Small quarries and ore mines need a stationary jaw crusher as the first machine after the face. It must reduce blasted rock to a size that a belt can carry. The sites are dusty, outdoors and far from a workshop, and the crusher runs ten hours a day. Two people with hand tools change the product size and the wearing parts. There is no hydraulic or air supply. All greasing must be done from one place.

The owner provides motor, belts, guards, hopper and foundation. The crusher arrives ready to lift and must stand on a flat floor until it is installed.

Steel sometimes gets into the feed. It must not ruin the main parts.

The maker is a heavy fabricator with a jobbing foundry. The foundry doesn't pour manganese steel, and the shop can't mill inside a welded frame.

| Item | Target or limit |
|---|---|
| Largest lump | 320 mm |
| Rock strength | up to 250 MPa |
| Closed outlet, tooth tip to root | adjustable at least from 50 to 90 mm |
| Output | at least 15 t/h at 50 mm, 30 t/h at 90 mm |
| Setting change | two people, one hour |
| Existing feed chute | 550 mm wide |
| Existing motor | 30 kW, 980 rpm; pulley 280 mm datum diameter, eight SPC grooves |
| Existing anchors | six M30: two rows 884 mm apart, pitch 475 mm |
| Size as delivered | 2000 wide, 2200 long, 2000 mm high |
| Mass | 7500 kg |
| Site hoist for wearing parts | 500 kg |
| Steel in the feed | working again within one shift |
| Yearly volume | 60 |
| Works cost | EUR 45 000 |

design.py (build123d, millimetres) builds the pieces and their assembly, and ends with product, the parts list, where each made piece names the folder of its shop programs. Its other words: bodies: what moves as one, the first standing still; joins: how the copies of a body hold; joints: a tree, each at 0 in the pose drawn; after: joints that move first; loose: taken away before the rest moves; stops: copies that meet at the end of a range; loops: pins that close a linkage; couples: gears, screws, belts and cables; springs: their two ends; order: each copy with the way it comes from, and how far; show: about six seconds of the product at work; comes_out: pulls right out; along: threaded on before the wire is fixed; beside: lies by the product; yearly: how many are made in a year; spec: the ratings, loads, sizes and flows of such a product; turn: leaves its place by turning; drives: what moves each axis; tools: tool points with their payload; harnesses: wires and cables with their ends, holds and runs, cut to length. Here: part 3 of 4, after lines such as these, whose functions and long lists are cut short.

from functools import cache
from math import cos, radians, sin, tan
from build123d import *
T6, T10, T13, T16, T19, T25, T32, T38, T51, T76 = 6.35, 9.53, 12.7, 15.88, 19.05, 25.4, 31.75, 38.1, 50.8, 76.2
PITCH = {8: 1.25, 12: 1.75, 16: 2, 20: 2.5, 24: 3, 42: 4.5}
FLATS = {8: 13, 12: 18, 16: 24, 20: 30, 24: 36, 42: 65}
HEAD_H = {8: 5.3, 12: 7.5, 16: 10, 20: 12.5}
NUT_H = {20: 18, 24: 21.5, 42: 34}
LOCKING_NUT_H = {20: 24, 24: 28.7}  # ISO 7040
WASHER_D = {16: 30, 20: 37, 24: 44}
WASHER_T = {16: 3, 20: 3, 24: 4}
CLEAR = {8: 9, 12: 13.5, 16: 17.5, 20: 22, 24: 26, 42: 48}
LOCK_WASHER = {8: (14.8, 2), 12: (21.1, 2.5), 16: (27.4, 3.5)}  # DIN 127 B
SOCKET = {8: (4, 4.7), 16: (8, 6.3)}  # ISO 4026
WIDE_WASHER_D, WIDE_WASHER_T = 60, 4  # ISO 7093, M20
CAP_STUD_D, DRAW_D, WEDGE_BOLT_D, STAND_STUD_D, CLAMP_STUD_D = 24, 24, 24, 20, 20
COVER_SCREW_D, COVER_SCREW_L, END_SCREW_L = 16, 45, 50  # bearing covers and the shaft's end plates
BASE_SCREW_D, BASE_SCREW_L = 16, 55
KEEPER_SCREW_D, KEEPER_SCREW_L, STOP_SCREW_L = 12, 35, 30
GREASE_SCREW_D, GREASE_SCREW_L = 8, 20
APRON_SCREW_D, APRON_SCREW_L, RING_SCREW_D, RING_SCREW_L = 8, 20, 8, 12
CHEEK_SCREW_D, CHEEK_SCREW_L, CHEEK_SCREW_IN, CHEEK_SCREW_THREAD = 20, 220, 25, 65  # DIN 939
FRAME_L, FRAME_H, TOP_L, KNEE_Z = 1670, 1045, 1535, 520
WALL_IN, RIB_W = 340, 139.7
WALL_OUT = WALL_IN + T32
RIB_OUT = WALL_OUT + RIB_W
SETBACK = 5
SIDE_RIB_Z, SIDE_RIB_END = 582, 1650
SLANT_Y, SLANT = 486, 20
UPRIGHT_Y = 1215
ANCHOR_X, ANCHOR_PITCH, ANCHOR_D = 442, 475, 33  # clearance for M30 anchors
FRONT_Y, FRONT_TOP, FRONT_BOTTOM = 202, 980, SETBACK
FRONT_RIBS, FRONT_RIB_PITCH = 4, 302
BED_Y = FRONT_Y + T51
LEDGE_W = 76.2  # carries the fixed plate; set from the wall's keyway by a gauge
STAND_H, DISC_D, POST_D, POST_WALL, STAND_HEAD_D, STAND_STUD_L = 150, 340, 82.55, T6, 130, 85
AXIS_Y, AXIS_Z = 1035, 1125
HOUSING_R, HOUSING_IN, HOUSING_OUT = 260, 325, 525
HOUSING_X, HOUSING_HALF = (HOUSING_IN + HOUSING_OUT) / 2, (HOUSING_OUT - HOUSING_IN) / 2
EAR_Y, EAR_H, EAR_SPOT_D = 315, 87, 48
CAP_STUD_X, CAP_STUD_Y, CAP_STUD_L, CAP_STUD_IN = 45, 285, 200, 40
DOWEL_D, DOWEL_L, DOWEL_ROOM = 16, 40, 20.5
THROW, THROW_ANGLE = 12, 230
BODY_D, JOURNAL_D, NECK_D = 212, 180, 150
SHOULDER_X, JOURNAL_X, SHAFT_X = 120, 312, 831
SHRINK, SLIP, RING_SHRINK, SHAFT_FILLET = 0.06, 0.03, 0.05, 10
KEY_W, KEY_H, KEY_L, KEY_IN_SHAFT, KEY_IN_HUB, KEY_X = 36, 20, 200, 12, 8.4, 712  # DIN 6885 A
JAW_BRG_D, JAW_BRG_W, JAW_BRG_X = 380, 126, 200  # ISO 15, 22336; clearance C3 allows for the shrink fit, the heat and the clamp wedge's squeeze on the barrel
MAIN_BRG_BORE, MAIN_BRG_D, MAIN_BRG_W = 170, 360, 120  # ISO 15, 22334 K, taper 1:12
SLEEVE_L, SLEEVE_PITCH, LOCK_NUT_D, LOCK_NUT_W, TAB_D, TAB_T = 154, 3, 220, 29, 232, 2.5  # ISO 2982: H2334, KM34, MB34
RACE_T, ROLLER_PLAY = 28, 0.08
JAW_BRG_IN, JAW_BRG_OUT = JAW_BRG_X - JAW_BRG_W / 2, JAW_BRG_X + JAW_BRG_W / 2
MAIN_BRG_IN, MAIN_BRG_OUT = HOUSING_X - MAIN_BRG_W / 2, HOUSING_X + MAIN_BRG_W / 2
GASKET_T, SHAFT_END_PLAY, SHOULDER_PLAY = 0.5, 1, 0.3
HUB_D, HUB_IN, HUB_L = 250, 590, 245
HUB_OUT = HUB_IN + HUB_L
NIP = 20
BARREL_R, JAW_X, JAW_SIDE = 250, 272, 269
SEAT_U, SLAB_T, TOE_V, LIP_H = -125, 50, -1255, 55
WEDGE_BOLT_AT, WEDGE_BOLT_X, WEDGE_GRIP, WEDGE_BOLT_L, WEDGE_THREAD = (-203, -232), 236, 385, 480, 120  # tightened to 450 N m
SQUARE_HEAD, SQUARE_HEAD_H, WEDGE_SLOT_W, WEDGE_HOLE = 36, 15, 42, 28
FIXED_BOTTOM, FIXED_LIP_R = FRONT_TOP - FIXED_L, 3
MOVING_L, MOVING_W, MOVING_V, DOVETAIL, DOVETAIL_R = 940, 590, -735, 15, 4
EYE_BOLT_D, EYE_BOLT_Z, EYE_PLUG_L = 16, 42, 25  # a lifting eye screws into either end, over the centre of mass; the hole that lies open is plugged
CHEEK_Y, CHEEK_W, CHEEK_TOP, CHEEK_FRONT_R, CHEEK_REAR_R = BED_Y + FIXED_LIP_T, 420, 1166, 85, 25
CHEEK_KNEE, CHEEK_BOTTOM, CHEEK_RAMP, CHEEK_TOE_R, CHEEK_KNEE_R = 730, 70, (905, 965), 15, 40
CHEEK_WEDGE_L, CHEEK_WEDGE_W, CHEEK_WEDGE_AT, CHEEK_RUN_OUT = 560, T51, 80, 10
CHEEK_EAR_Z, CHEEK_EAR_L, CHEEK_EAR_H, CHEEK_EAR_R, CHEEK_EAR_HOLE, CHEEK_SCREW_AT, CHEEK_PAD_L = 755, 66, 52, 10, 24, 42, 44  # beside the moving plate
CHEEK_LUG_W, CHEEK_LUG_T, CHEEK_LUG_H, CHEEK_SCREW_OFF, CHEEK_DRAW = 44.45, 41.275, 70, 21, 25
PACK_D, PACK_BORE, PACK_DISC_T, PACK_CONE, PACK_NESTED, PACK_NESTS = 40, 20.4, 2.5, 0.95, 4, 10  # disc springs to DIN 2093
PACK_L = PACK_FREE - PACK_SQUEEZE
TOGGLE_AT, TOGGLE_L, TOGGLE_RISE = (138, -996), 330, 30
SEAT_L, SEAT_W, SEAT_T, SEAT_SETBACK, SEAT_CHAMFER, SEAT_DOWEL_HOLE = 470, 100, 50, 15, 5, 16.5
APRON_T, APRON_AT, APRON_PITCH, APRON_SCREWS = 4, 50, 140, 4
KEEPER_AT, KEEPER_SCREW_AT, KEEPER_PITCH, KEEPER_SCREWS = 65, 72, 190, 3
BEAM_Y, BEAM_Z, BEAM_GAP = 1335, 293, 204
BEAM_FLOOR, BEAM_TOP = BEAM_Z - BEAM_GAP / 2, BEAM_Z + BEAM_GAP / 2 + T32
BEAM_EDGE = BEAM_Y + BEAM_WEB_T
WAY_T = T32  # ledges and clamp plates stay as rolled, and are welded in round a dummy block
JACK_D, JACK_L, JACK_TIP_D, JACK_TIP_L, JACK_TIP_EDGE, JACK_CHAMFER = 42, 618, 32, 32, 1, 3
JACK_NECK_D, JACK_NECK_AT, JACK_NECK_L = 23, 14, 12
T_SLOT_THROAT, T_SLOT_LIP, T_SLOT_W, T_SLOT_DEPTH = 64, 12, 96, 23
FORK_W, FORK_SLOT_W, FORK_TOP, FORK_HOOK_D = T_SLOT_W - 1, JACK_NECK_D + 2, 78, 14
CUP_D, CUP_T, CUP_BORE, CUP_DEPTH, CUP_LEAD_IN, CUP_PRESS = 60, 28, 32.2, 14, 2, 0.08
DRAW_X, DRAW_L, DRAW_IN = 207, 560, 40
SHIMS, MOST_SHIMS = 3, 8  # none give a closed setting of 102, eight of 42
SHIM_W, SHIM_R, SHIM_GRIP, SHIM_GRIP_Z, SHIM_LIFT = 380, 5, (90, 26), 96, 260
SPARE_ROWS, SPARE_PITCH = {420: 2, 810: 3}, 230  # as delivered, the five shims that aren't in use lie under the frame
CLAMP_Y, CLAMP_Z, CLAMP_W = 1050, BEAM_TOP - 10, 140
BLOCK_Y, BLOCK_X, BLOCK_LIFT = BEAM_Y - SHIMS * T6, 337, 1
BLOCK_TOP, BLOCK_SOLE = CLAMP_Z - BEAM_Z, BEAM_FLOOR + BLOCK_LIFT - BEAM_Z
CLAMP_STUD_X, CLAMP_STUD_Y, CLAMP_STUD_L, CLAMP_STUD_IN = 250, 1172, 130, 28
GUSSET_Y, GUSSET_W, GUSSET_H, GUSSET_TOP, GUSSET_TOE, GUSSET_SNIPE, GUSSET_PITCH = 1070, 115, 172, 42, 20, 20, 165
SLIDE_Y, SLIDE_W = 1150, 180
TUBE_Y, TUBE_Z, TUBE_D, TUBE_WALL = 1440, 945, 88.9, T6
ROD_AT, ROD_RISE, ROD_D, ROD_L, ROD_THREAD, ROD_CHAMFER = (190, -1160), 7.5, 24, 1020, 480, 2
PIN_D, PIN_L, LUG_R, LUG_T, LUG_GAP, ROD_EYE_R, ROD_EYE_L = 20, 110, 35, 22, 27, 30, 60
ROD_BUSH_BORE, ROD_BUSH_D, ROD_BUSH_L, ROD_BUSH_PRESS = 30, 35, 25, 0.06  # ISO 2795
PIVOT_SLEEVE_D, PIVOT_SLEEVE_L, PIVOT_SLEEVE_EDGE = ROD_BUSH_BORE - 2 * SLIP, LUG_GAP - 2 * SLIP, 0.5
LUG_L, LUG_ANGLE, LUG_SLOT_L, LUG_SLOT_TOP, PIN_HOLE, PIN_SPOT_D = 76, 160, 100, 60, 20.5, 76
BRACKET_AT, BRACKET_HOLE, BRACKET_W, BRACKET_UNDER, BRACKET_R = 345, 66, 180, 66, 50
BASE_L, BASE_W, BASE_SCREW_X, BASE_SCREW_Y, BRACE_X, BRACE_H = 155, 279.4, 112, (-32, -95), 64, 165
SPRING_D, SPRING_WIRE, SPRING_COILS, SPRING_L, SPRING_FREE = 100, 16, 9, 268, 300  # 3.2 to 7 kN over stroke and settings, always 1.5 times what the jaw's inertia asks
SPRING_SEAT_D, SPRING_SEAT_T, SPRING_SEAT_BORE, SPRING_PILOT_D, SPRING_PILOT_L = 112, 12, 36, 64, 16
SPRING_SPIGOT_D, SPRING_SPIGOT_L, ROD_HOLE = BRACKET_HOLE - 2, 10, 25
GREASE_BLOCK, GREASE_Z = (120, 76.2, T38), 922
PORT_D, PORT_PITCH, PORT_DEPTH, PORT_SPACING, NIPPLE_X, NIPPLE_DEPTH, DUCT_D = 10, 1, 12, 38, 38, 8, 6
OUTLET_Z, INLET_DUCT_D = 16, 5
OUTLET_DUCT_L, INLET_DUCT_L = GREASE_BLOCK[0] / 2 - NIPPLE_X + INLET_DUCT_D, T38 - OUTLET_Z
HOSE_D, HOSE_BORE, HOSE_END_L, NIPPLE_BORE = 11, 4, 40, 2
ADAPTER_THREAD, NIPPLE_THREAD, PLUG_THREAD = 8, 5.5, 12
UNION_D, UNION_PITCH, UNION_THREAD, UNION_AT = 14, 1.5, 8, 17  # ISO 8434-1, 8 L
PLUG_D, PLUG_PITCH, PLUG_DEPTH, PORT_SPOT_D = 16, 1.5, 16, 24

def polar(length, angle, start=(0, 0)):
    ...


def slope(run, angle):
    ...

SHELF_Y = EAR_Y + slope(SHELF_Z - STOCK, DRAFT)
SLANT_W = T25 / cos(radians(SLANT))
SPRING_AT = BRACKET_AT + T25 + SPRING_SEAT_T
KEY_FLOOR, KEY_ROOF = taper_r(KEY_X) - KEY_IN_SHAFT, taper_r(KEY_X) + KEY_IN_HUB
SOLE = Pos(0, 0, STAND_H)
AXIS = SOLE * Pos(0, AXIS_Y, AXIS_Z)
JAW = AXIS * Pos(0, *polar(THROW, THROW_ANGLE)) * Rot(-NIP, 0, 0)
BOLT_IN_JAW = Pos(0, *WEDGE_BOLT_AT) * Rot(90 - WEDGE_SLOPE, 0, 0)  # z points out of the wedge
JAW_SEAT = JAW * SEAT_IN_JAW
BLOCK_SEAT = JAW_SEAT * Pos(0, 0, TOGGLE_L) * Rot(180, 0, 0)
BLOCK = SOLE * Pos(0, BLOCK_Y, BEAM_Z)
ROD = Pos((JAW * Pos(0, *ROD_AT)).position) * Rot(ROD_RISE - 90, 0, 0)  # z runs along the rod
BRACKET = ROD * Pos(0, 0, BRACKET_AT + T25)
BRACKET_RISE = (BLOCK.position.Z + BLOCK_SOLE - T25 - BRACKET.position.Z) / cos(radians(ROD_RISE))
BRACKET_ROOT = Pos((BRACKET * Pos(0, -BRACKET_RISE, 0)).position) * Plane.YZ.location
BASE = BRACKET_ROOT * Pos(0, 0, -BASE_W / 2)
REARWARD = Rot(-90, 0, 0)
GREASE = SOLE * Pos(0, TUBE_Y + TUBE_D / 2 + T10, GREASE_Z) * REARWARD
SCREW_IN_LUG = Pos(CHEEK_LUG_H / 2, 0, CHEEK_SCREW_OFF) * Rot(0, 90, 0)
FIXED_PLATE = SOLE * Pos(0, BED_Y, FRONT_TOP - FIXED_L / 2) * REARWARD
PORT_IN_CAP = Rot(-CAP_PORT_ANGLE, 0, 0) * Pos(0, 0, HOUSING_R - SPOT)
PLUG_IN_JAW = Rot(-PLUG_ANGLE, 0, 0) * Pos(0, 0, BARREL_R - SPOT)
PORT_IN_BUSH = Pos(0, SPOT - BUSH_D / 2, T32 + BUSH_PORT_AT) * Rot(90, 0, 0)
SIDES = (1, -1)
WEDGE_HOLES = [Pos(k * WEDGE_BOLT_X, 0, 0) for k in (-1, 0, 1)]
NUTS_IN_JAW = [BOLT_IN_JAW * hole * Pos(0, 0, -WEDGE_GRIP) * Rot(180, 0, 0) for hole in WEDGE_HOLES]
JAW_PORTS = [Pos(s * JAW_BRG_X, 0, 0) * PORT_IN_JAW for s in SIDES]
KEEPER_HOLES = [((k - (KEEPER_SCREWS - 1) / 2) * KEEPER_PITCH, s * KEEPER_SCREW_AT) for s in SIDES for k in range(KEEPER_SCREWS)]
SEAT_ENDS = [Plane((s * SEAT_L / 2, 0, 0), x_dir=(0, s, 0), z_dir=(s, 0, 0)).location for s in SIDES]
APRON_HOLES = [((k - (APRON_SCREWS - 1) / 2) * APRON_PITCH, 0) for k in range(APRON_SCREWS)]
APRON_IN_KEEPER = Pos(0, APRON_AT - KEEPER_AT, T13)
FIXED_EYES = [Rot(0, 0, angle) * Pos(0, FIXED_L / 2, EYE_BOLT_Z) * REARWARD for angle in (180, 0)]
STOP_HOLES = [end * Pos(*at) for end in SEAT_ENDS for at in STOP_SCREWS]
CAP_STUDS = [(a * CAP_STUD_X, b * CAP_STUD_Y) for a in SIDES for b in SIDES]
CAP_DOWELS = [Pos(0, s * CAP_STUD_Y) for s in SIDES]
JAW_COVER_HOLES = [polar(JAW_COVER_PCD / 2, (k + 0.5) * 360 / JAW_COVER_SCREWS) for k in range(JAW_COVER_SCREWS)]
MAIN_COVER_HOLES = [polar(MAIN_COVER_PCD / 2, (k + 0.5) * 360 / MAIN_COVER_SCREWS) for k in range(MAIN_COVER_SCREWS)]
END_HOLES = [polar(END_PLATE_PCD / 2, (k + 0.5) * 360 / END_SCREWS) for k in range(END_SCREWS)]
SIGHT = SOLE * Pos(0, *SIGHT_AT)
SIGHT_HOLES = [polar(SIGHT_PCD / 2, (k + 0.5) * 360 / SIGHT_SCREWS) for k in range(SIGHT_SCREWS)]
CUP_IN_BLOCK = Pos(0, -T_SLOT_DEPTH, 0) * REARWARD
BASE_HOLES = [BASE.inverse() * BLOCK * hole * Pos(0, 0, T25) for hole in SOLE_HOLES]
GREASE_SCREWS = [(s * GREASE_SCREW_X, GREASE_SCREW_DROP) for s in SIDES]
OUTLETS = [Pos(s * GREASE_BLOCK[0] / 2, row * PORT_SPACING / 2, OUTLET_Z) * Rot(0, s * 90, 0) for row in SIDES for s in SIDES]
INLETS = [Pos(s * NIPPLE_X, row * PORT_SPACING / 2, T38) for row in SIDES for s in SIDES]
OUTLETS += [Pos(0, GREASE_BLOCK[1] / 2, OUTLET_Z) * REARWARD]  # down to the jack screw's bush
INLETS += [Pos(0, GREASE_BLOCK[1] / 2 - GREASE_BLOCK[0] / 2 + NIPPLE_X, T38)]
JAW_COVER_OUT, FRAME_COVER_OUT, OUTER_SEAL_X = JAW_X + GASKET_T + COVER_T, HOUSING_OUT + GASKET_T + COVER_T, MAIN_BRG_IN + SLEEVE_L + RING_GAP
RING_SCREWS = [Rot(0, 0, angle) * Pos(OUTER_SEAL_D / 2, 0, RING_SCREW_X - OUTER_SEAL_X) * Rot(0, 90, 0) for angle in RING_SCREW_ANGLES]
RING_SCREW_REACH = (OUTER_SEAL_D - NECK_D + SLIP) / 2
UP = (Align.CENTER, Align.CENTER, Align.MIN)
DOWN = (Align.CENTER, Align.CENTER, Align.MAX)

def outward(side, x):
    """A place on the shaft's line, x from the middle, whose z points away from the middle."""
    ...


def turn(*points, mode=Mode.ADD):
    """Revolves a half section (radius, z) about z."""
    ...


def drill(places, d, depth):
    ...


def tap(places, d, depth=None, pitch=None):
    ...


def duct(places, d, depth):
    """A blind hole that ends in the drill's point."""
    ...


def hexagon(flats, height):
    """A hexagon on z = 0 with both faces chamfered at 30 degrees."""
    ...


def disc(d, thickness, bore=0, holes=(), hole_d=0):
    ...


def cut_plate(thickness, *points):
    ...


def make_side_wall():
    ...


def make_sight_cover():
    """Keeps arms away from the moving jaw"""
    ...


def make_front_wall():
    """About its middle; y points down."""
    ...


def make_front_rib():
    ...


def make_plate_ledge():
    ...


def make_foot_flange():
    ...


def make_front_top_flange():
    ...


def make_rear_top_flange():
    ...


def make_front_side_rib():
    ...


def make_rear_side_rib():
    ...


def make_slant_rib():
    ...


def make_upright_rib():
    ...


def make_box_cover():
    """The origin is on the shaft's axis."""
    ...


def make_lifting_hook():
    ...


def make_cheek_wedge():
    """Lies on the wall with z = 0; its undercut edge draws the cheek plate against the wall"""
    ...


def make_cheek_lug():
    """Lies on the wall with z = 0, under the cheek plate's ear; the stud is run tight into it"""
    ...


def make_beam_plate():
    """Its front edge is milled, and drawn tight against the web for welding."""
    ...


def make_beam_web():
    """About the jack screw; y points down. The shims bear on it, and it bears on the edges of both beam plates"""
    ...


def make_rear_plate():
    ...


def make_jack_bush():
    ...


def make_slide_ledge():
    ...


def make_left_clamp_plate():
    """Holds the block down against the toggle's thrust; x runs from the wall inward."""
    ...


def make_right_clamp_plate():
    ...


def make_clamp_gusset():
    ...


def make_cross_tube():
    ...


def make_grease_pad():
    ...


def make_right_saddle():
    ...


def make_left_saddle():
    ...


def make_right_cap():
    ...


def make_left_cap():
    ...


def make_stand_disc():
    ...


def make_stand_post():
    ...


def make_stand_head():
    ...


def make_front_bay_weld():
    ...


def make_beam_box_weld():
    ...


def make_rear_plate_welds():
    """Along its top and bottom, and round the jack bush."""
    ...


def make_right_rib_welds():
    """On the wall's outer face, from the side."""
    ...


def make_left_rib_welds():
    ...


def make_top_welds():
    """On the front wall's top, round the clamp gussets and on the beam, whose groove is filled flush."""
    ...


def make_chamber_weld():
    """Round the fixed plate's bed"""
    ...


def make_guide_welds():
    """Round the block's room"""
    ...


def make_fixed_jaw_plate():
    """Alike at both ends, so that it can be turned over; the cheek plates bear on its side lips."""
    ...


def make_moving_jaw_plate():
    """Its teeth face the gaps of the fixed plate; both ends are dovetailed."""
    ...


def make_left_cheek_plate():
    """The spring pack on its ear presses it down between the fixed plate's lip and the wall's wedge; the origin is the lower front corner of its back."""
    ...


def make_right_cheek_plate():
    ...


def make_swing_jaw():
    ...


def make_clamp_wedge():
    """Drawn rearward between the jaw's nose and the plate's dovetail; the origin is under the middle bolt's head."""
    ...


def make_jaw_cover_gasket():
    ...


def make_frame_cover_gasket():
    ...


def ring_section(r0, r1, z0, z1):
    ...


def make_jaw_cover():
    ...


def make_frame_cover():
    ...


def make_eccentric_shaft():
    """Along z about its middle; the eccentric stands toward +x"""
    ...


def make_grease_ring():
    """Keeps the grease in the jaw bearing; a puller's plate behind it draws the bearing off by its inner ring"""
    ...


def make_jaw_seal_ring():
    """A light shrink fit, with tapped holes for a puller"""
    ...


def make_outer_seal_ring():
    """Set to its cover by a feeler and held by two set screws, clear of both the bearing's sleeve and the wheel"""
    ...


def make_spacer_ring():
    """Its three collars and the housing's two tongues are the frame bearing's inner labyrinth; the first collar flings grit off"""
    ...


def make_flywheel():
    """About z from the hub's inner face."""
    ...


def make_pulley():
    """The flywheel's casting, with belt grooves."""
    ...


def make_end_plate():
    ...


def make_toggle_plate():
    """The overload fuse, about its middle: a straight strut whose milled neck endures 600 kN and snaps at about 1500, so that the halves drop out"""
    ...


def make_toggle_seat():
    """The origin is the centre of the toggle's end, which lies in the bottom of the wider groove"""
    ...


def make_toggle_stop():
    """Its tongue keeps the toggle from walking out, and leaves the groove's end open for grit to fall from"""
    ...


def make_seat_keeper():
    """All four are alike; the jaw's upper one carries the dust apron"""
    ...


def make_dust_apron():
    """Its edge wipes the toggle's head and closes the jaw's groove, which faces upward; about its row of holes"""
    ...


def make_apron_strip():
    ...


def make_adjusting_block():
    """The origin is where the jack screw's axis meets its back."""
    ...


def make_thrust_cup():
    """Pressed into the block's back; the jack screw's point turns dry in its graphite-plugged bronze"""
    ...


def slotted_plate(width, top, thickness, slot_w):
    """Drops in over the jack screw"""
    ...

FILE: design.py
def make_shim():
    """Passes between the clamp plates and stands on the ledges; it hangs level from its hand slot"""
    with BuildPart() as part:
        add(slotted_plate(SHIM_W, BLOCK_TOP, T6, CLEAR[JACK_D]))
        with BuildSketch():
            with Locations((0, SHIM_GRIP_Z)):
                SlotOverall(*SHIM_GRIP)
        extrude(amount=T6, mode=Mode.SUBTRACT)
    return part.part


def make_jack_fork():
    """Keeps the screw's point in its cup. Backed off tight against it, the screw is locked and 1.5 clear, so that the shims carry the crushing force"""
    with BuildPart() as part:
        add(slotted_plate(FORK_W, FORK_TOP, T10, FORK_SLOT_W))
        drill([(0, FORK_TOP - FORK_HOOK_D / 2 - T10, T10)], FORK_HOOK_D, T10)  # for a wire hook
    return part.part


def jack_profile():
    r, tip = JACK_D / 2, JACK_TIP_D / 2
    return [(0, 0), (tip - JACK_TIP_EDGE, 0), (tip, JACK_TIP_EDGE), (tip, JACK_TIP_L), (r, JACK_TIP_L + r - tip), (r, JACK_L - JACK_CHAMFER), (r - JACK_CHAMFER, JACK_L), (0, JACK_L)]


def jack_neck():
    return ring_section(JACK_NECK_D / 2, JACK_D / 2, JACK_NECK_AT, JACK_NECK_AT + JACK_NECK_L)


def make_jack_screw():
    """Along z from its dog point; a nut welded on is its head."""
    with BuildPart() as part:
        turn(*jack_profile())
        turn(*jack_neck(), mode=Mode.SUBTRACT)
    return part.part


def make_tension_rod():
    with BuildPart() as part:
        Cylinder(ROD_D / 2, ROD_L, align=UP)
        chamfer(part.edges().filter_by(GeomType.CIRCLE), ROD_CHAMFER)
    return part.part


def make_rod_eye():
    with BuildPart() as part:
        with BuildSketch():
            Circle(ROD_EYE_R)
            Rectangle(1.5 * ROD_D, ROD_EYE_L, align=(Align.CENTER, Align.MIN))
        extrude(amount=T25)
        Hole(ROD_BUSH_D / 2)
    return part.part


def make_pivot_sleeve():
    """Clamped in the jaw's fork; the rod's bush rocks on it"""
    with BuildPart() as part:
        Cylinder(PIVOT_SLEEVE_D / 2, PIVOT_SLEEVE_L, align=UP)
        chamfer(part.edges().filter_by(GeomType.CIRCLE), PIVOT_SLEEVE_EDGE)
        Hole(PIN_HOLE / 2)
    return part.part


def make_bracket_base():
    """Screwed under the block, so that the spring goes with the setting; flat bar along x"""
    with BuildPart() as part:
        add(cut_plate(BASE_W, (0, 0), (BASE_L, 0), (BASE_L, T25), (-slope(T25, ROD_RISE), T25)))
        drill(BASE_HOLES, CLEAR[BASE_SCREW_D], T25)
    return part.part


def make_spring_bracket():
    """Hangs from the base's front edge, square to the rod; y points down"""
    half, top = BRACKET_W / 2, SETBACK - BRACKET_RISE - T25
    with BuildPart() as part:
        add(cut_plate(T25, (-half, top), (half, top), (half, BRACKET_UNDER, BRACKET_R), (-half, BRACKET_UNDER, BRACKET_R)))
        Hole(BRACKET_HOLE / 2)
    return part.part


def make_bracket_brace():
    """From the corner between base and bracket"""
    snipe, foot = (polar(length, ROD_RISE - 90) for length in (GUSSET_SNIPE, BRACE_H))
    end = BASE_L - 2 * SETBACK
    return cut_plate(T16, (GUSSET_SNIPE, 0), snipe, foot, polar(GUSSET_TOE, ROD_RISE, foot), (end, -GUSSET_TOE), (end, 0))


def spring_seat_outside():
    """From the flange's back to the end of the pilot that centres the spring."""
    rim, pilot, top = SPRING_SEAT_D / 2, SPRING_PILOT_D / 2, SPRING_SEAT_T + SPRING_PILOT_L
    return [(rim - 1, 0), (rim, 1), (rim, SPRING_SEAT_T - 1), (rim - 1, SPRING_SEAT_T), (pilot, SPRING_SEAT_T), (pilot, top - 3), (pilot - 3, top)]


def flared_bore():
    throat, mouth = CLEAR[ROD_D] / 2, SPRING_SEAT_BORE / 2
    return [(mouth, -SPRING_SPIGOT_L), (throat, SPRING_SEAT_T - 4), (throat, SPRING_SEAT_T + 4), (mouth, SPRING_SEAT_T + SPRING_PILOT_L)]


def spring_spigot():
    r = SPRING_SPIGOT_D / 2
    return [(r - 1, -SPRING_SPIGOT_L), (r, 1 - SPRING_SPIGOT_L), (r, 0)]


def make_rear_spring_seat():
    with BuildPart() as part:
        turn((0, 0), *spring_seat_outside(), (0, SPRING_SEAT_T + SPRING_PILOT_L))
        Hole(ROD_HOLE / 2)
    return part.part


def make_front_spring_seat():
    """Its spigot sits in the bracket; its bore flares both ways, so that the rod can swing"""
    with BuildPart() as part:
        turn(*spring_spigot(), *spring_seat_outside(), *reversed(flared_bore()))
    return part.part


def make_return_spring():
    return disc(SPRING_D, SPRING_L, SPRING_D - 2 * SPRING_WIRE)


def make_grease_block():
    """Five separate ways, each from a nipple to a hose."""
    with BuildPart() as part:
        Box(*GREASE_BLOCK, align=UP)
        tap(OUTLETS, PORT_D, PORT_DEPTH, PORT_PITCH)
        tap(INLETS, PORT_D, NIPPLE_DEPTH, PORT_PITCH)
        duct(OUTLETS, DUCT_D, OUTLET_DUCT_L)
        drill(INLETS, INLET_DUCT_D, INLET_DUCT_L)
        tap([Pos(*at) * Rot(180, 0, 0) for at in GREASE_SCREWS], GREASE_SCREW_D)
    return part.part


# Bought parts

def make_screw(d, length):
    with BuildPart() as part:
        add(hexagon(FLATS[d], HEAD_H[d]))
        Cylinder(d / 2, length, align=DOWN)
    return part.part


def key_socket(d, top):
    flats, depth = SOCKET[d]
    with BuildSketch() as socket:
        RegularPolygon(flats / 2, 6, major_radius=False)
    extrude(Pos(0, 0, top) * socket.sketch, -depth, mode=Mode.SUBTRACT)


def make_cheek_spring():
    """Nests of disc springs, face to face, as squeezed; both ends bear at the bore."""
    inner, outer, thick, step = PACK_BORE / 2, PACK_D / 2, PACK_NESTED * PACK_DISC_T, PACK_L / PACK_NESTS
    cone, land = step - thick, PACK_DISC_T
    nest = [(inner, 0), (inner + land, 0), (outer, cone), (outer, step), (outer - land, step), (inner, thick)]
    with BuildPart() as part:
        for k in range(PACK_NESTS):
            turn(*[(r, k * step + (step - z if k % 2 else z)) for r, z in nest])
    return part.part


def make_set_screw(d, length):
    with BuildPart() as part:
        add(make_stud(d, length))
        key_socket(d, 0)
    return part.part


def make_nut(d):
    with BuildPart() as part:
        add(hexagon(FLATS[d], NUT_H[d]))
        Hole(d / 2)
    return part.part


def make_locking_nut(d):
    """With a nylon insert in its collar."""
    with BuildPart() as part:
        add(hexagon(FLATS[d], NUT_H[d]))
        with Locations((0, 0, NUT_H[d])):
            Cone(0.47 * FLATS[d], 0.4 * FLATS[d], LOCKING_NUT_H[d] - NUT_H[d], align=UP)
        Hole(d / 2)
    return part.part


def make_washer(d):
    return disc(WASHER_D[d], WASHER_T[d], d + 1)


def make_lock_washer(d):
    """Split, and drawn flat."""
    outside, thickness = LOCK_WASHER[d]
    with BuildPart() as part:
        add(disc(outside, thickness, d + 0.2))
        Box(outside, 1, thickness, align=(Align.MIN, Align.CENTER, Align.MIN), mode=Mode.SUBTRACT)
    return part.part


def make_wide_washer():
    return disc(WIDE_WASHER_D, WIDE_WASHER_T, 21)


def make_stud(d, length):
    with BuildPart() as part:
        Cylinder(d / 2, length, align=DOWN)
        chamfer(part.edges().filter_by(GeomType.CIRCLE), 0.6)
    return part.part


def make_dowel():
    with BuildPart() as part:
        Cylinder(DOWEL_D / 2, DOWEL_L, align=UP)
        chamfer(part.edges().filter_by(GeomType.CIRCLE), 1.6)
    return part.part


def make_rod_bush():
    return disc(ROD_BUSH_D + ROD_BUSH_PRESS, ROD_BUSH_L, ROD_BUSH_BORE)


def make_wedge_bolt():
    with BuildPart() as part:
        Box(SQUARE_HEAD, SQUARE_HEAD, SQUARE_HEAD_H, align=UP)
        chamfer(part.edges().group_by(Axis.Z)[-1], 2)
        Cylinder(WEDGE_BOLT_D / 2, WEDGE_BOLT_L, align=DOWN)
    return part.part


def make_key():
    with BuildPart() as part:
        with BuildSketch():
            SlotOverall(KEY_L, KEY_W)
        extrude(amount=KEY_H)
    return part.part


def outer_ring(d, width):
    """With its spherical raceway, lubrication groove and three holes."""
    with BuildPart() as part:
        turn((0, 0), (d / 2, 0, 4), (d / 2, width / 2 - 10), (d / 2 - 3, width / 2 - 7), (d / 2 - 3, width / 2 + 7), (d / 2, width / 2 + 10), (d / 2, width, 4), (0, width))
        with Locations((0, 0, width / 2)):
            Sphere(d / 2 - RACE_T, mode=Mode.SUBTRACT)
        drill([Rot(0, 0, a) * Pos(d / 2, 0, width / 2) * Rot(0, 90, 0) for a in (60, 180, 300)], 12, RACE_T + 2)
    return part.part


def inner_ring(bore, d, width, taper=0):
    """With the room that its two rows of rollers take."""
    land, rim = bore / 2 + RACE_T, d / 2
    with BuildPart() as part:
        turn((bore / 2 + taper * width / 2, 0, 3), (land, 0), (land, 5), (rim, 5), (rim, width / 2 - 7), (land, width / 2 - 7), (land, width / 2 + 7), (rim, width / 2 + 7),
             (rim, width - 5), (land, width - 5), (land, width), (bore / 2, width, 3))
        with Locations((0, 0, width / 2)):
            Sphere(d / 2 - RACE_T - ROLLER_PLAY, mode=Mode.INTERSECT)
    return part.part


def make_jaw_bearing_outer():
    return outer_ring(JAW_BRG_D, JAW_BRG_W)


def make_jaw_bearing_inner():
    return inner_ring(JOURNAL_D, JAW_BRG_D, JAW_BRG_W)


def make_frame_bearing_outer():
    return outer_ring(MAIN_BRG_D, MAIN_BRG_W)


def make_frame_bearing_inner():
    return inner_ring(MAIN_BRG_BORE, MAIN_BRG_D, MAIN_BRG_W, 1 / 12)


def make_adapter_sleeve():
    bore, small = (NECK_D - SLIP - SHRINK) / 2, MAIN_BRG_BORE / 2
    with BuildPart() as part:
        turn((bore, 0), (small + MAIN_BRG_W / 24, 0), (small, MAIN_BRG_W), (small, SLEEVE_L), (bore, SLEEVE_L))
        with Locations((small, 0, 0)):
            Box(40, 4, SLEEVE_L, align=UP, mode=Mode.SUBTRACT)
    return part.part


def notched_ring(d, width, notches, notch_w, notch_h):
    with BuildPart() as part:
        add(disc(d, width, MAIN_BRG_BORE))
        with PolarLocations(d / 2, notches):
            Box(2 * notch_h, notch_w, width, align=UP, mode=Mode.SUBTRACT)
    return part.part


def make_lock_nut():
    return notched_ring(LOCK_NUT_D, LOCK_NUT_W, 4, 18, 8)


def make_tab_washer():
    """Its tongue lies in the sleeve's slit, and one tab is bent into the nut; drawn flat"""
    return notched_ring(TAB_D, TAB_T, 19, 18, 18)


def make_grease_nipple():
    with BuildPart() as part:
        add(hexagon(11, 4))
        turn((0, -NIPPLE_THREAD), (PORT_D / 2, -NIPPLE_THREAD), (PORT_D / 2, 0), (3, 4), (2.2, 7.5), (3.25, 9.5), (2, 12), (0, 12))
        Hole(NIPPLE_BORE / 2)
    return part.part


def make_hose_adapter():
    with BuildPart() as part:
        add(hexagon(17, 7))
        Cylinder(PORT_D / 2, ADAPTER_THREAD, align=DOWN)
        Cylinder(UNION_D / 2, UNION_AT, align=UP)
        Hole(HOSE_BORE / 2)
    return part.part


def make_hose_end():
    """Seats on its adapter at z = 0; the nut turns on the stem, so that the hose is not twisted."""
    with BuildPart() as part:
        add(Pos(0, 0, -UNION_THREAD) * hexagon(17, 15))
        turn((0, 0), (5, 0), (5, 11), (8, 11), (8, HOSE_END_L - 2), (7, HOSE_END_L), (0, HOSE_END_L))
        drill([(0, 0, 0)], UNION_D, UNION_THREAD)
        Hole(HOSE_BORE / 2)
    return part.part


def make_relief_plug():
    with BuildPart() as part:
        add(hexagon(17, 9))
        Cylinder(10.5, 3, align=UP)
        Cylinder(PLUG_D / 2, PLUG_THREAD, align=DOWN)
    return part.part


# Assembly

CRANK = AXIS * Rot(THROW_ANGLE, 0, 0)
ECCENTRIC = CRANK * Pos(0, THROW, 0)
HOUSINGS = {s: AXIS * Pos(s * HOUSING_X, 0, 0) for s in SIDES}
STANDS = [Pos(s * ANCHOR_X, FRAME_L / 2 + k * ANCHOR_PITCH, 0) for s in SIDES for k in (-1, 1)]
EARS = [HOUSINGS[s] * Pos(*at, EAR_H) for s in SIDES for at in CAP_STUDS]
SEATS = (JAW_SEAT, BLOCK_SEAT)
WEDGE_BOLTS = [JAW * BOLT_IN_JAW * hole for hole in WEDGE_HOLES]
WEDGE_NUTS = [JAW * nut for nut in NUTS_IN_JAW]
REAR = SOLE * Pos(0, FRAME_L, BEAM_Z) * REARWARD
DRAW_NUTS = [REAR * Pos(s * DRAW_X, 0, T32) for s in SIDES]
CLAMP_NUTS = [SOLE * Pos(s * CLAMP_STUD_X, CLAMP_STUD_Y, CLAMP_Z + WAY_T) for s in SIDES]
JACK = BLOCK * CUP_IN_BLOCK * Pos(0, 0, -CUP_DEPTH)

ROD_NUT = ROD * Pos(0, 0, SPRING_AT + SPRING_L + SPRING_SEAT_T)
RING_HOLES = [CRANK * outward(s, OUTER_SEAL_X) * hole for s in SIDES for hole in RING_SCREWS]
CHEEK_SCREWS = [SOLE * Pos(s * (WALL_IN - CHEEK_SCREW_OFF), CHEEK_Y + CHEEK_W + CHEEK_SCREW_AT, CHEEK_EAR_Z + CHEEK_EAR_H) for s in SIDES]
CHEEK_PACKS = [place * Pos(0, 0, WASHER_T[CHEEK_SCREW_D]) for place in CHEEK_SCREWS]
APRON = JAW_SEAT * Rot(0, 0, 180) * Pos(0, KEEPER_AT, -SEAT_SETBACK) * APRON_IN_KEEPER
HOSE_STARTS = [GREASE * outlet for outlet in OUTLETS]
HOSE_ENDS = [HOUSINGS[s] * PORT_IN_CAP for s in SIDES] + [JAW * port for port in JAW_PORTS] + [REAR * PORT_IN_BUSH]


def both_walls(x, thickness, y=0, z=0):
    """Right and left places of a piece drawn in side view, whose inner face is x from the middle."""
    return [SOLE * Pos(at, y, z) * Plane.YZ.location for at in (x, -x - thickness)]


def athwart(way, x, y, z):
    """The place of a hook or gusset that stands square to a wall and points that way."""
    return SOLE * Plane((x, y + way * T25 / 2, z), x_dir=(way, 0, 0), z_dir=(0, -way, 0)).location


def both_ends(centre, x):
    return [centre * outward(s, x) for s in SIDES]


def raised(places, *heights):
    return [place * Pos(0, 0, z) for z in heights for place in places]


def on_lock_washers(places, d):
    return raised(places, LOCK_WASHER[d][1])


def nuts_and_lock_nuts(places, d):
    return raised(places, WASHER_T[d], WASHER_T[d] + NUT_H[d])


def copies(piece, places):
    return [place * piece for place in places]


if __name__ == "__main__":
    cover_washer, cover_screw = make_lock_washer(COVER_SCREW_D), make_screw(COVER_SCREW_D, COVER_SCREW_L)
    frame_cover_screws = [end * Pos(*at) for end in both_ends(AXIS, FRAME_COVER_OUT) for at in MAIN_COVER_HOLES]
    jaw_cover_screws = [end * Pos(*at) for end in both_ends(JAW, JAW_COVER_OUT) for at in JAW_COVER_HOLES]
    keeper_screws = [seat * Pos(*at, T13 - SEAT_SETBACK) for seat in SEATS for at in KEEPER_HOLES]
    stop_screws = raised([seat * hole for seat in SEATS for hole in STOP_HOLES], T10)
    end_screws = [end * Pos(*at) for end in both_ends(CRANK, HUB_OUT + T19) for at in END_HOLES]
    apron_screws = [APRON * Pos(*at, APRON_T + T6) for at in APRON_HOLES]
    base_screws = [BASE * hole for hole in BASE_HOLES]
    grease_screws = [GREASE * Pos(*at, -T10) * Rot(180, 0, 0) for at in GREASE_SCREWS]
    sight_screws = [end * Pos(*at) for end in both_ends(SIGHT, WALL_OUT + T6) for at in SIGHT_HOLES]
    assembly = Compound(children=[
        *copies(make_side_wall(), both_walls(WALL_IN, T32)),  # Side wall
        SOLE * Pos(0, FRONT_Y, (FRONT_TOP + FRONT_BOTTOM) / 2) * REARWARD * make_front_wall(),  # Front wall-1
        *copies(make_front_rib(), [SOLE * Pos(0, (SETBACK + FRONT_Y) / 2, FRONT_TOP - T32 - k * FRONT_RIB_PITCH) for k in range(FRONT_RIBS)]),  # Front rib
        SOLE * Pos(0, BED_Y + LEDGE_W / 2, FIXED_BOTTOM - T38) * make_plate_ledge(),  # Plate ledge-1
        *copies(make_foot_flange(), [SOLE * Pos(s * (WALL_OUT + RIB_W / 2), FRAME_L / 2, 0) * Rot(0, 0, s * 90) for s in SIDES]),  # Foot flange
        *copies(make_front_top_flange(), both_walls(WALL_OUT, RIB_W, 0, FRAME_H - T32)),  # Front top flange
        *copies(make_rear_top_flange(), both_walls(WALL_OUT, RIB_W, AXIS_Y + SHELF_Y, FRAME_H - T32)),  # Rear top flange
        *copies(make_front_side_rib(), both_walls(WALL_OUT, RIB_W, SETBACK, SIDE_RIB_Z - T32)),  # Front side rib
        *copies(make_rear_side_rib(), both_walls(WALL_OUT, RIB_W, UPRIGHT_Y + T25, SIDE_RIB_Z - T32)),  # Rear side rib
        *copies(make_slant_rib(), [at * Rot(0, 0, 90 - SLANT) for at in both_walls(WALL_OUT, RIB_W, SLANT_Y + SLANT_W, T25)]),  # Slant rib
        *copies(make_upright_rib(), [at * Rot(0, 0, 90) for at in both_walls(WALL_OUT, RIB_W, UPRIGHT_Y + T25, T25)]),  # Upright rib
        *copies(make_box_cover(), both_walls(RIB_OUT - T16, T16, AXIS_Y, AXIS_Z)),  # Box cover
        *copies(make_lifting_hook(), [athwart(s, s * WALL_OUT, y, FRAME_H - T32) for y in (SETBACK + T25 / 2, TOP_L - T25 / 2) for s in SIDES]),  # Lifting hook
        *copies(make_cheek_wedge(), [SOLE * Pos(s * WALL_IN, CHEEK_Y + CHEEK_W, CHEEK_KNEE) * Rot(-NIP, 0, 0) * Pos(0, 0, -CHEEK_WEDGE_AT - CHEEK_WEDGE_L / 2) * Rot(0, -s * 90, 0) for s in SIDES]),  # Cheek wedge
        *copies(make_cheek_lug(), [at * Rot(0, 0, 90 - s * 90) * SCREW_IN_LUG.inverse() for s, at in zip(SIDES, raised(CHEEK_SCREWS, -CHEEK_EAR_H - CHEEK_DRAW))]),  # Cheek lug
        *copies(make_beam_plate(), [SOLE * Pos(0, (BEAM_EDGE + FRAME_L) / 2, z - T32) for z in (BEAM_FLOOR, BEAM_TOP)]),  # Beam plate
        SOLE * Pos(0, BEAM_Y, BEAM_Z) * REARWARD * make_beam_web(),  # Beam web-1
        REAR * make_rear_plate(),  # Rear plate-1
        REAR * make_jack_bush(),  # Jack bush-1
        *copies(make_slide_ledge(), [SOLE * Pos(s * (WALL_IN - SLIDE_W / 2), (SLIDE_Y + BEAM_Y) / 2, BEAM_FLOOR - WAY_T) for s in SIDES]),  # Slide ledge
        SOLE * Pos(WALL_IN, CLAMP_Y, CLAMP_Z) * make_right_clamp_plate(),  # Right clamp plate-1
        SOLE * Pos(-WALL_IN, CLAMP_Y, CLAMP_Z) * make_left_clamp_plate(),  # Left clamp plate-1
        *copies(make_clamp_gusset(), [athwart(-s, s * WALL_IN, GUSSET_Y + T25 / 2 + k * GUSSET_PITCH, CLAMP_Z + WAY_T) for k in (0, 1) for s in SIDES]),  # Clamp gusset
        SOLE * Pos(0, TUBE_Y, TUBE_Z) * outward(1, -WALL_IN) * make_cross_tube(),  # Cross tube-1
        GREASE * Pos(0, 0, -T10) * make_grease_pad(),  # Grease pad-1
        HOUSINGS[1] * make_right_saddle(),  # Right saddle-1
        HOUSINGS[-1] * make_left_saddle(),  # Left saddle-1
        *copies(make_front_bay_weld(), [SOLE * Pos(0, FRONT_Y, FRONT_TOP - T32 / 2 - (k + 0.5) * FRONT_RIB_PITCH) * Rot(90, 0, 0) for k in range(FRONT_RIBS - 1)]),  # Front bay weld
        SOLE * Pos(0, BEAM_EDGE, BEAM_Z) * REARWARD * make_beam_box_weld(),  # Beam box weld-1
        REAR * make_rear_plate_welds(),  # Rear plate welds-1
        SOLE * Plane.YZ.offset(WALL_OUT).location * make_right_rib_welds(),  # Right rib welds-1
        SOLE * Plane.YZ.offset(-WALL_OUT).location * make_left_rib_welds(),  # Left rib welds-1
        SOLE * make_top_welds(),  # Top welds-1
        SOLE * make_chamber_weld(),  # Chamber weld-1
        SOLE * make_guide_welds(),  # Guide welds-1

        *copies(make_stand_disc(), STANDS),  # Stand disc
        *copies(make_stand_post(), raised(STANDS, T10)),  # Stand post
        *copies(make_stand_head(), raised(STANDS, STAND_H - T25)),  # Stand head
        *copies(make_stud(STAND_STUD_D, STAND_STUD_L), raised(STANDS, STAND_H - T25 + STAND_STUD_L)),  # Stand stud
        *copies(make_wide_washer(), raised(STANDS, STAND_H + T25)),  # Stand washer
        *copies(make_nut(STAND_STUD_D), raised(STANDS, STAND_H + T25 + WIDE_WASHER_T)),  # Stand nut

        *copies(make_sight_cover(), both_ends(SIGHT, WALL_OUT)),  # Sight cover
        *copies(make_lock_washer(KEEPER_SCREW_D), sight_screws),  # Sight washer
        *copies(make_screw(KEEPER_SCREW_D, STOP_SCREW_L), on_lock_washers(sight_screws, KEEPER_SCREW_D)),  # Sight screw

        HOUSINGS[1] * make_right_cap(),  # Right cap-1
        HOUSINGS[-1] * make_left_cap(),  # Left cap-1
        *copies(make_dowel(), raised([HOUSINGS[s] * at for s in SIDES for at in CAP_DOWELS], -DOWEL_L / 2)),  # Cap dowel
        *copies(make_stud(CAP_STUD_D, CAP_STUD_L), raised(EARS, CAP_STUD_L - CAP_STUD_IN - EAR_H)),  # Cap stud
        *copies(make_washer(CAP_STUD_D), EARS),  # Cap washer
        *copies(make_nut(CAP_STUD_D), nuts_and_lock_nuts(EARS, CAP_STUD_D)),  # Cap nut
        *copies(make_frame_bearing_outer(), both_ends(AXIS, MAIN_BRG_IN)),  # Frame bearing outer
        *copies(make_frame_cover_gasket(), both_ends(AXIS, HOUSING_OUT)),  # Frame cover gasket
        *copies(make_frame_cover(), both_ends(AXIS, HOUSING_OUT + GASKET_T)),  # Frame cover
        *copies(cover_washer, frame_cover_screws),  # Frame cover washer
        *copies(cover_screw, on_lock_washers(frame_cover_screws, COVER_SCREW_D)),  # Frame cover screw

        FIXED_PLATE * Pos(0, 0, -KEY_IN_SHAFT) * make_key(),  # Wall key-1
        FIXED_PLATE * make_fixed_jaw_plate(),  # Fixed jaw plate-1
        FIXED_PLATE * FIXED_EYES[0] * make_set_screw(EYE_BOLT_D, EYE_PLUG_L),  # Eye plug-1
        SOLE * Pos(WALL_IN, CHEEK_Y, CHEEK_BOTTOM) * Plane.YZ.location * make_right_cheek_plate(),  # Right cheek plate-1
        SOLE * Pos(-WALL_IN, CHEEK_Y, CHEEK_BOTTOM) * Plane.YZ.location * make_left_cheek_plate(),  # Left cheek plate-1
        *copies(make_stud(CHEEK_SCREW_D, CHEEK_SCREW_L + CHEEK_SCREW_IN), raised(CHEEK_SCREWS, CHEEK_SCREW_L - CHEEK_EAR_H - CHEEK_DRAW)),  # Cheek screw
        *copies(make_washer(CHEEK_SCREW_D), CHEEK_SCREWS + raised(CHEEK_PACKS, PACK_L)),  # Cheek washer
        *copies(make_cheek_spring(), CHEEK_PACKS),  # Cheek spring
        *copies(make_locking_nut(CHEEK_SCREW_D), raised(CHEEK_PACKS, PACK_L + WASHER_T[CHEEK_SCREW_D])),  # Cheek nut

        CRANK * outward(1, 0) * make_eccentric_shaft(),  # Eccentric shaft-1
        *copies(make_grease_ring(), both_ends(ECCENTRIC, SHOULDER_X)),  # Grease ring
        *copies(make_jaw_bearing_inner(), both_ends(ECCENTRIC, JAW_BRG_IN)),  # Jaw bearing inner
        *copies(make_jaw_seal_ring(), both_ends(ECCENTRIC, JAW_BRG_OUT)),  # Jaw seal ring
        *copies(make_spacer_ring(), both_ends(CRANK, JOURNAL_X)),  # Spacer ring
        *copies(make_adapter_sleeve(), both_ends(CRANK, MAIN_BRG_IN)),  # Adapter sleeve
        *copies(make_frame_bearing_inner(), both_ends(CRANK, MAIN_BRG_IN)),  # Frame bearing inner
        *copies(make_tab_washer(), both_ends(CRANK, MAIN_BRG_OUT)),  # Tab washer
        *copies(make_lock_nut(), both_ends(CRANK, MAIN_BRG_OUT + TAB_T)),  # Lock nut
        *copies(make_outer_seal_ring(), both_ends(CRANK, OUTER_SEAL_X)),  # Outer seal ring
        *copies(make_set_screw(RING_SCREW_D, RING_SCREW_L), raised(RING_HOLES, RING_SCREW_L - RING_SCREW_REACH)),  # Ring screw
        *copies(make_key(), [CRANK * Pos(s * KEY_X, KEY_FLOOR, 0) * REARWARD for s in SIDES]),  # Wheel key
        CRANK * outward(1, HUB_IN) * make_pulley(),  # Pulley-1
        CRANK * outward(-1, HUB_IN) * make_flywheel(),  # Flywheel-1
        *copies(make_end_plate(), both_ends(CRANK, HUB_OUT)),  # End plate
        *copies(cover_washer, end_screws),  # End washer
        *copies(make_screw(COVER_SCREW_D, END_SCREW_L), on_lock_washers(end_screws, COVER_SCREW_D)),  # End screw

        JAW * make_swing_jaw(),  # Swing jaw-1
        *copies(make_jaw_bearing_outer(), both_ends(JAW, JAW_BRG_IN)),  # Jaw bearing outer
        *copies(make_jaw_cover_gasket(), both_ends(JAW, JAW_X)),  # Jaw cover gasket
        *copies(make_jaw_cover(), both_ends(JAW, JAW_X + GASKET_T)),  # Jaw cover
        *copies(cover_washer, jaw_cover_screws),  # Jaw cover washer
        *copies(cover_screw, on_lock_washers(jaw_cover_screws, COVER_SCREW_D)),  # Jaw cover screw
        JAW * PLUG_IN_JAW * make_relief_plug(),  # Relief plug-1
        JAW * Pos(0, SEAT_U + KEY_IN_SHAFT, MOVING_V) * Rot(90, 0, 90) * make_key(),  # Plate key-1
        JAW * Pos(0, SEAT_U, MOVING_V) * Rot(90, 0, 0) * make_moving_jaw_plate(),  # Moving jaw plate-1
        JAW * BOLT_IN_JAW * make_clamp_wedge(),  # Clamp wedge-1
        *copies(make_wedge_bolt(), WEDGE_BOLTS),  # Wedge bolt
        *copies(make_washer(WEDGE_BOLT_D), WEDGE_NUTS),  # Wedge washer
        *copies(make_nut(WEDGE_BOLT_D), nuts_and_lock_nuts(WEDGE_NUTS, WEDGE_BOLT_D)),  # Wedge nut

        JAW_SEAT * Pos(0, 0, TOGGLE_L / 2) * REARWARD * make_toggle_plate(),  # Toggle plate-1
        *copies(make_toggle_seat(), SEATS),  # Toggle seat
        *copies(make_toggle_stop(), [seat * end for seat in SEATS for end in SEAT_ENDS]),  # Toggle stop
        *copies(make_lock_washer(KEEPER_SCREW_D), stop_screws),  # Stop washer
        *copies(make_screw(KEEPER_SCREW_D, STOP_SCREW_L), on_lock_washers(stop_screws, KEEPER_SCREW_D)),  # Stop screw
        *copies(make_dowel(), raised(SEATS, -SEAT_SETBACK - SEAT_T - DOWEL_L / 2)),  # Seat dowel
        *copies(make_seat_keeper(), [seat * Rot(0, 0, angle) * Pos(0, KEEPER_AT, -SEAT_SETBACK) for seat in SEATS for angle in (0, 180)]),  # Seat keeper
        *copies(make_lock_washer(KEEPER_SCREW_D), keeper_screws),  # Keeper washer
        *copies(make_screw(KEEPER_SCREW_D, KEEPER_SCREW_L), on_lock_washers(keeper_screws, KEEPER_SCREW_D)),  # Keeper screw
        APRON * make_dust_apron(),  # Dust apron-1
        APRON * Pos(0, 0, APRON_T) * make_apron_strip(),  # Apron strip-1
        *copies(make_lock_washer(APRON_SCREW_D), apron_screws),  # Apron washer
        *copies(make_screw(APRON_SCREW_D, APRON_SCREW_L), on_lock_washers(apron_screws, APRON_SCREW_D)),  # Apron screw
        BLOCK * make_adjusting_block(),  # Adjusting block-1
        BLOCK * CUP_IN_BLOCK * make_thrust_cup(),  # Thrust cup-1
        BLOCK * Pos(0, -T_SLOT_LIP, BLOCK_LIFT) * Rot(90, 0, 0) * make_jack_fork(),  # Jack fork-1
        *copies(make_shim(), [SOLE * Pos(0, BEAM_Y - k * T6, BEAM_Z) * Rot(90, 0, 0) for k in range(SHIMS)]),  # Shim
        *copies(make_shim(), [Pos((k - (count - 1) / 2) * SPARE_PITCH, y, 0) * Rot(0, 0, 90) for y, count in SPARE_ROWS.items() for k in range(count)]),  # Shim
        *copies(make_stud(CLAMP_STUD_D, CLAMP_STUD_L), raised(CLAMP_NUTS, CLAMP_STUD_L - CLAMP_STUD_IN - WAY_T)),  # Clamp stud
        *copies(make_washer(CLAMP_STUD_D), CLAMP_NUTS),  # Clamp washer
        *copies(make_locking_nut(CLAMP_STUD_D), raised(CLAMP_NUTS, WASHER_T[CLAMP_STUD_D])),  # Clamp nut
        *copies(make_stud(DRAW_D, DRAW_L), [BLOCK * Pos(s * DRAW_X, DRAW_L - DRAW_IN, 0) * REARWARD for s in SIDES]),  # Draw rod
        *copies(make_washer(DRAW_D), DRAW_NUTS),  # Draw washer
        *copies(make_locking_nut(DRAW_D), raised(DRAW_NUTS, WASHER_T[DRAW_D])),  # Draw nut
        JACK * make_jack_screw(),  # Jack screw-1
        JACK * Pos(0, 0, JACK_L - NUT_H[JACK_D]) * make_nut(JACK_D),  # Jack head-1

        BASE * make_bracket_base(),  # Bracket base-1
        BRACKET * Pos(0, 0, -T25) * make_spring_bracket(),  # Spring bracket-1
        *copies(make_bracket_brace(), raised([BRACKET_ROOT], BRACE_X, -BRACE_X - T16)),  # Bracket brace
        *copies(make_lock_washer(BASE_SCREW_D), base_screws),  # Bracket washer
        *copies(make_screw(BASE_SCREW_D, BASE_SCREW_L), on_lock_washers(base_screws, BASE_SCREW_D)),  # Bracket screw
        ROD * outward(1, -T25 / 2) * make_rod_eye(),  # Rod eye-1
        ROD * outward(1, -ROD_BUSH_L / 2) * make_rod_bush(),  # Rod bush-1
        ROD * outward(1, -PIVOT_SLEEVE_L / 2) * make_pivot_sleeve(),  # Pivot sleeve-1
        ROD * Pos(0, 0, ROD_EYE_L) * make_tension_rod(),  # Tension rod-1
        ROD * outward(1, LUG_GAP / 2 + LUG_T) * make_screw(PIN_D, PIN_L),  # Pivot bolt-1
        *copies(make_nut(PIN_D), raised([ROD * outward(-1, LUG_GAP / 2 + LUG_T)], 0, NUT_H[PIN_D])),  # Pivot nut
        BRACKET * make_front_spring_seat(),  # Front spring seat-1
        ROD * Pos(0, 0, SPRING_AT) * make_return_spring(),  # Return spring-1
        ROD_NUT * Rot(180, 0, 0) * make_rear_spring_seat(),  # Rear spring seat-1
        ROD_NUT * make_washer(ROD_D),  # Rod washer-1
        *copies(make_nut(ROD_D), nuts_and_lock_nuts([ROD_NUT], ROD_D)),  # Rod nut

        GREASE * make_grease_block(),  # Grease block-1
        *copies(make_lock_washer(GREASE_SCREW_D), grease_screws),  # Grease block washer
        *copies(make_screw(GREASE_SCREW_D, GREASE_SCREW_L), on_lock_washers(grease_screws, GREASE_SCREW_D)),  # Grease block screw
        *copies(make_grease_nipple(), [GREASE * inlet for inlet in INLETS]),  # Grease nipple
        *copies(make_hose_adapter(), HOSE_STARTS + HOSE_ENDS),  # Hose adapter
        *copies(make_hose_end(), raised(HOSE_STARTS + HOSE_ENDS, UNION_AT)),  # Hose end
    ])


# Product

BLUE, PRIMER, ORANGE = "#66789a paint", "#8f4a42 paint", "#e2622b paint"
S235, S355, CAST_STEEL, IRON = "mild steel S235", "structural steel S355", "cast steel", "cast iron"
WEAR_STEEL = "alloy steel 42CrMo4"
RIGHT, LEFT, FRONT, BACK, ABOVE, BELOW = [1, 0, 0], [-1, 0, 0], [0, -1, 0], [0, 1, 0], [0, 0, 1], [0, 0, -1]


def point(place, x=0, y=0, z=0):
    return [round(v, 3) for v in (place * Pos(x, y, z)).position]


def way(place, x=0, y=0, z=1):
    return [round(v, 6) for v in (place * Pos(x, y, z)).position - place.position]


def named(piece, first, last=None):
    """Copies 1 to first, or first to last."""
    return [f"{piece}-{k}" for k in (range(first, last + 1) if last else range(1, first + 1))]


def pairs(*pieces):
    return [copy for piece in pieces for copy in named(piece, 2)]


def made(material, finish, *names, **more):
    return {name: {"folder": name.lower().replace(" ", "_"), "material": material, "finish": finish, **more} for name in names}


def bought(what, *names, material="steel", finish="zinc steel", **more):
    return {name: {"bought": what, "material": material, "finish": finish, **more} for name in names}


def thread(male, d, start, end, pitch=None):
    return [{"male": male, "d": d, "pitch": pitch or PITCH[d], "from": [0, 0, start], "to": [0, 0, end]}]


def tapped(places, d, depth):
    return [{"male": False, "d": d, "pitch": PITCH[d], "from": point(place), "to": point(place, z=-depth)} for place in places]


def put(names, side, travel):
    return {"put": [names] if isinstance(names, str) else names, "from": side, "travel": travel}


def from_both_sides(names, travel):
    """The first half comes from the right, the second from the left."""
    half = len(names) // 2
    return [put(names[:half], RIGHT, travel), put(names[half:], LEFT, travel)]


def from_outside(piece, travel, each=1):
    return from_both_sides(named(piece, 2 * each), travel)
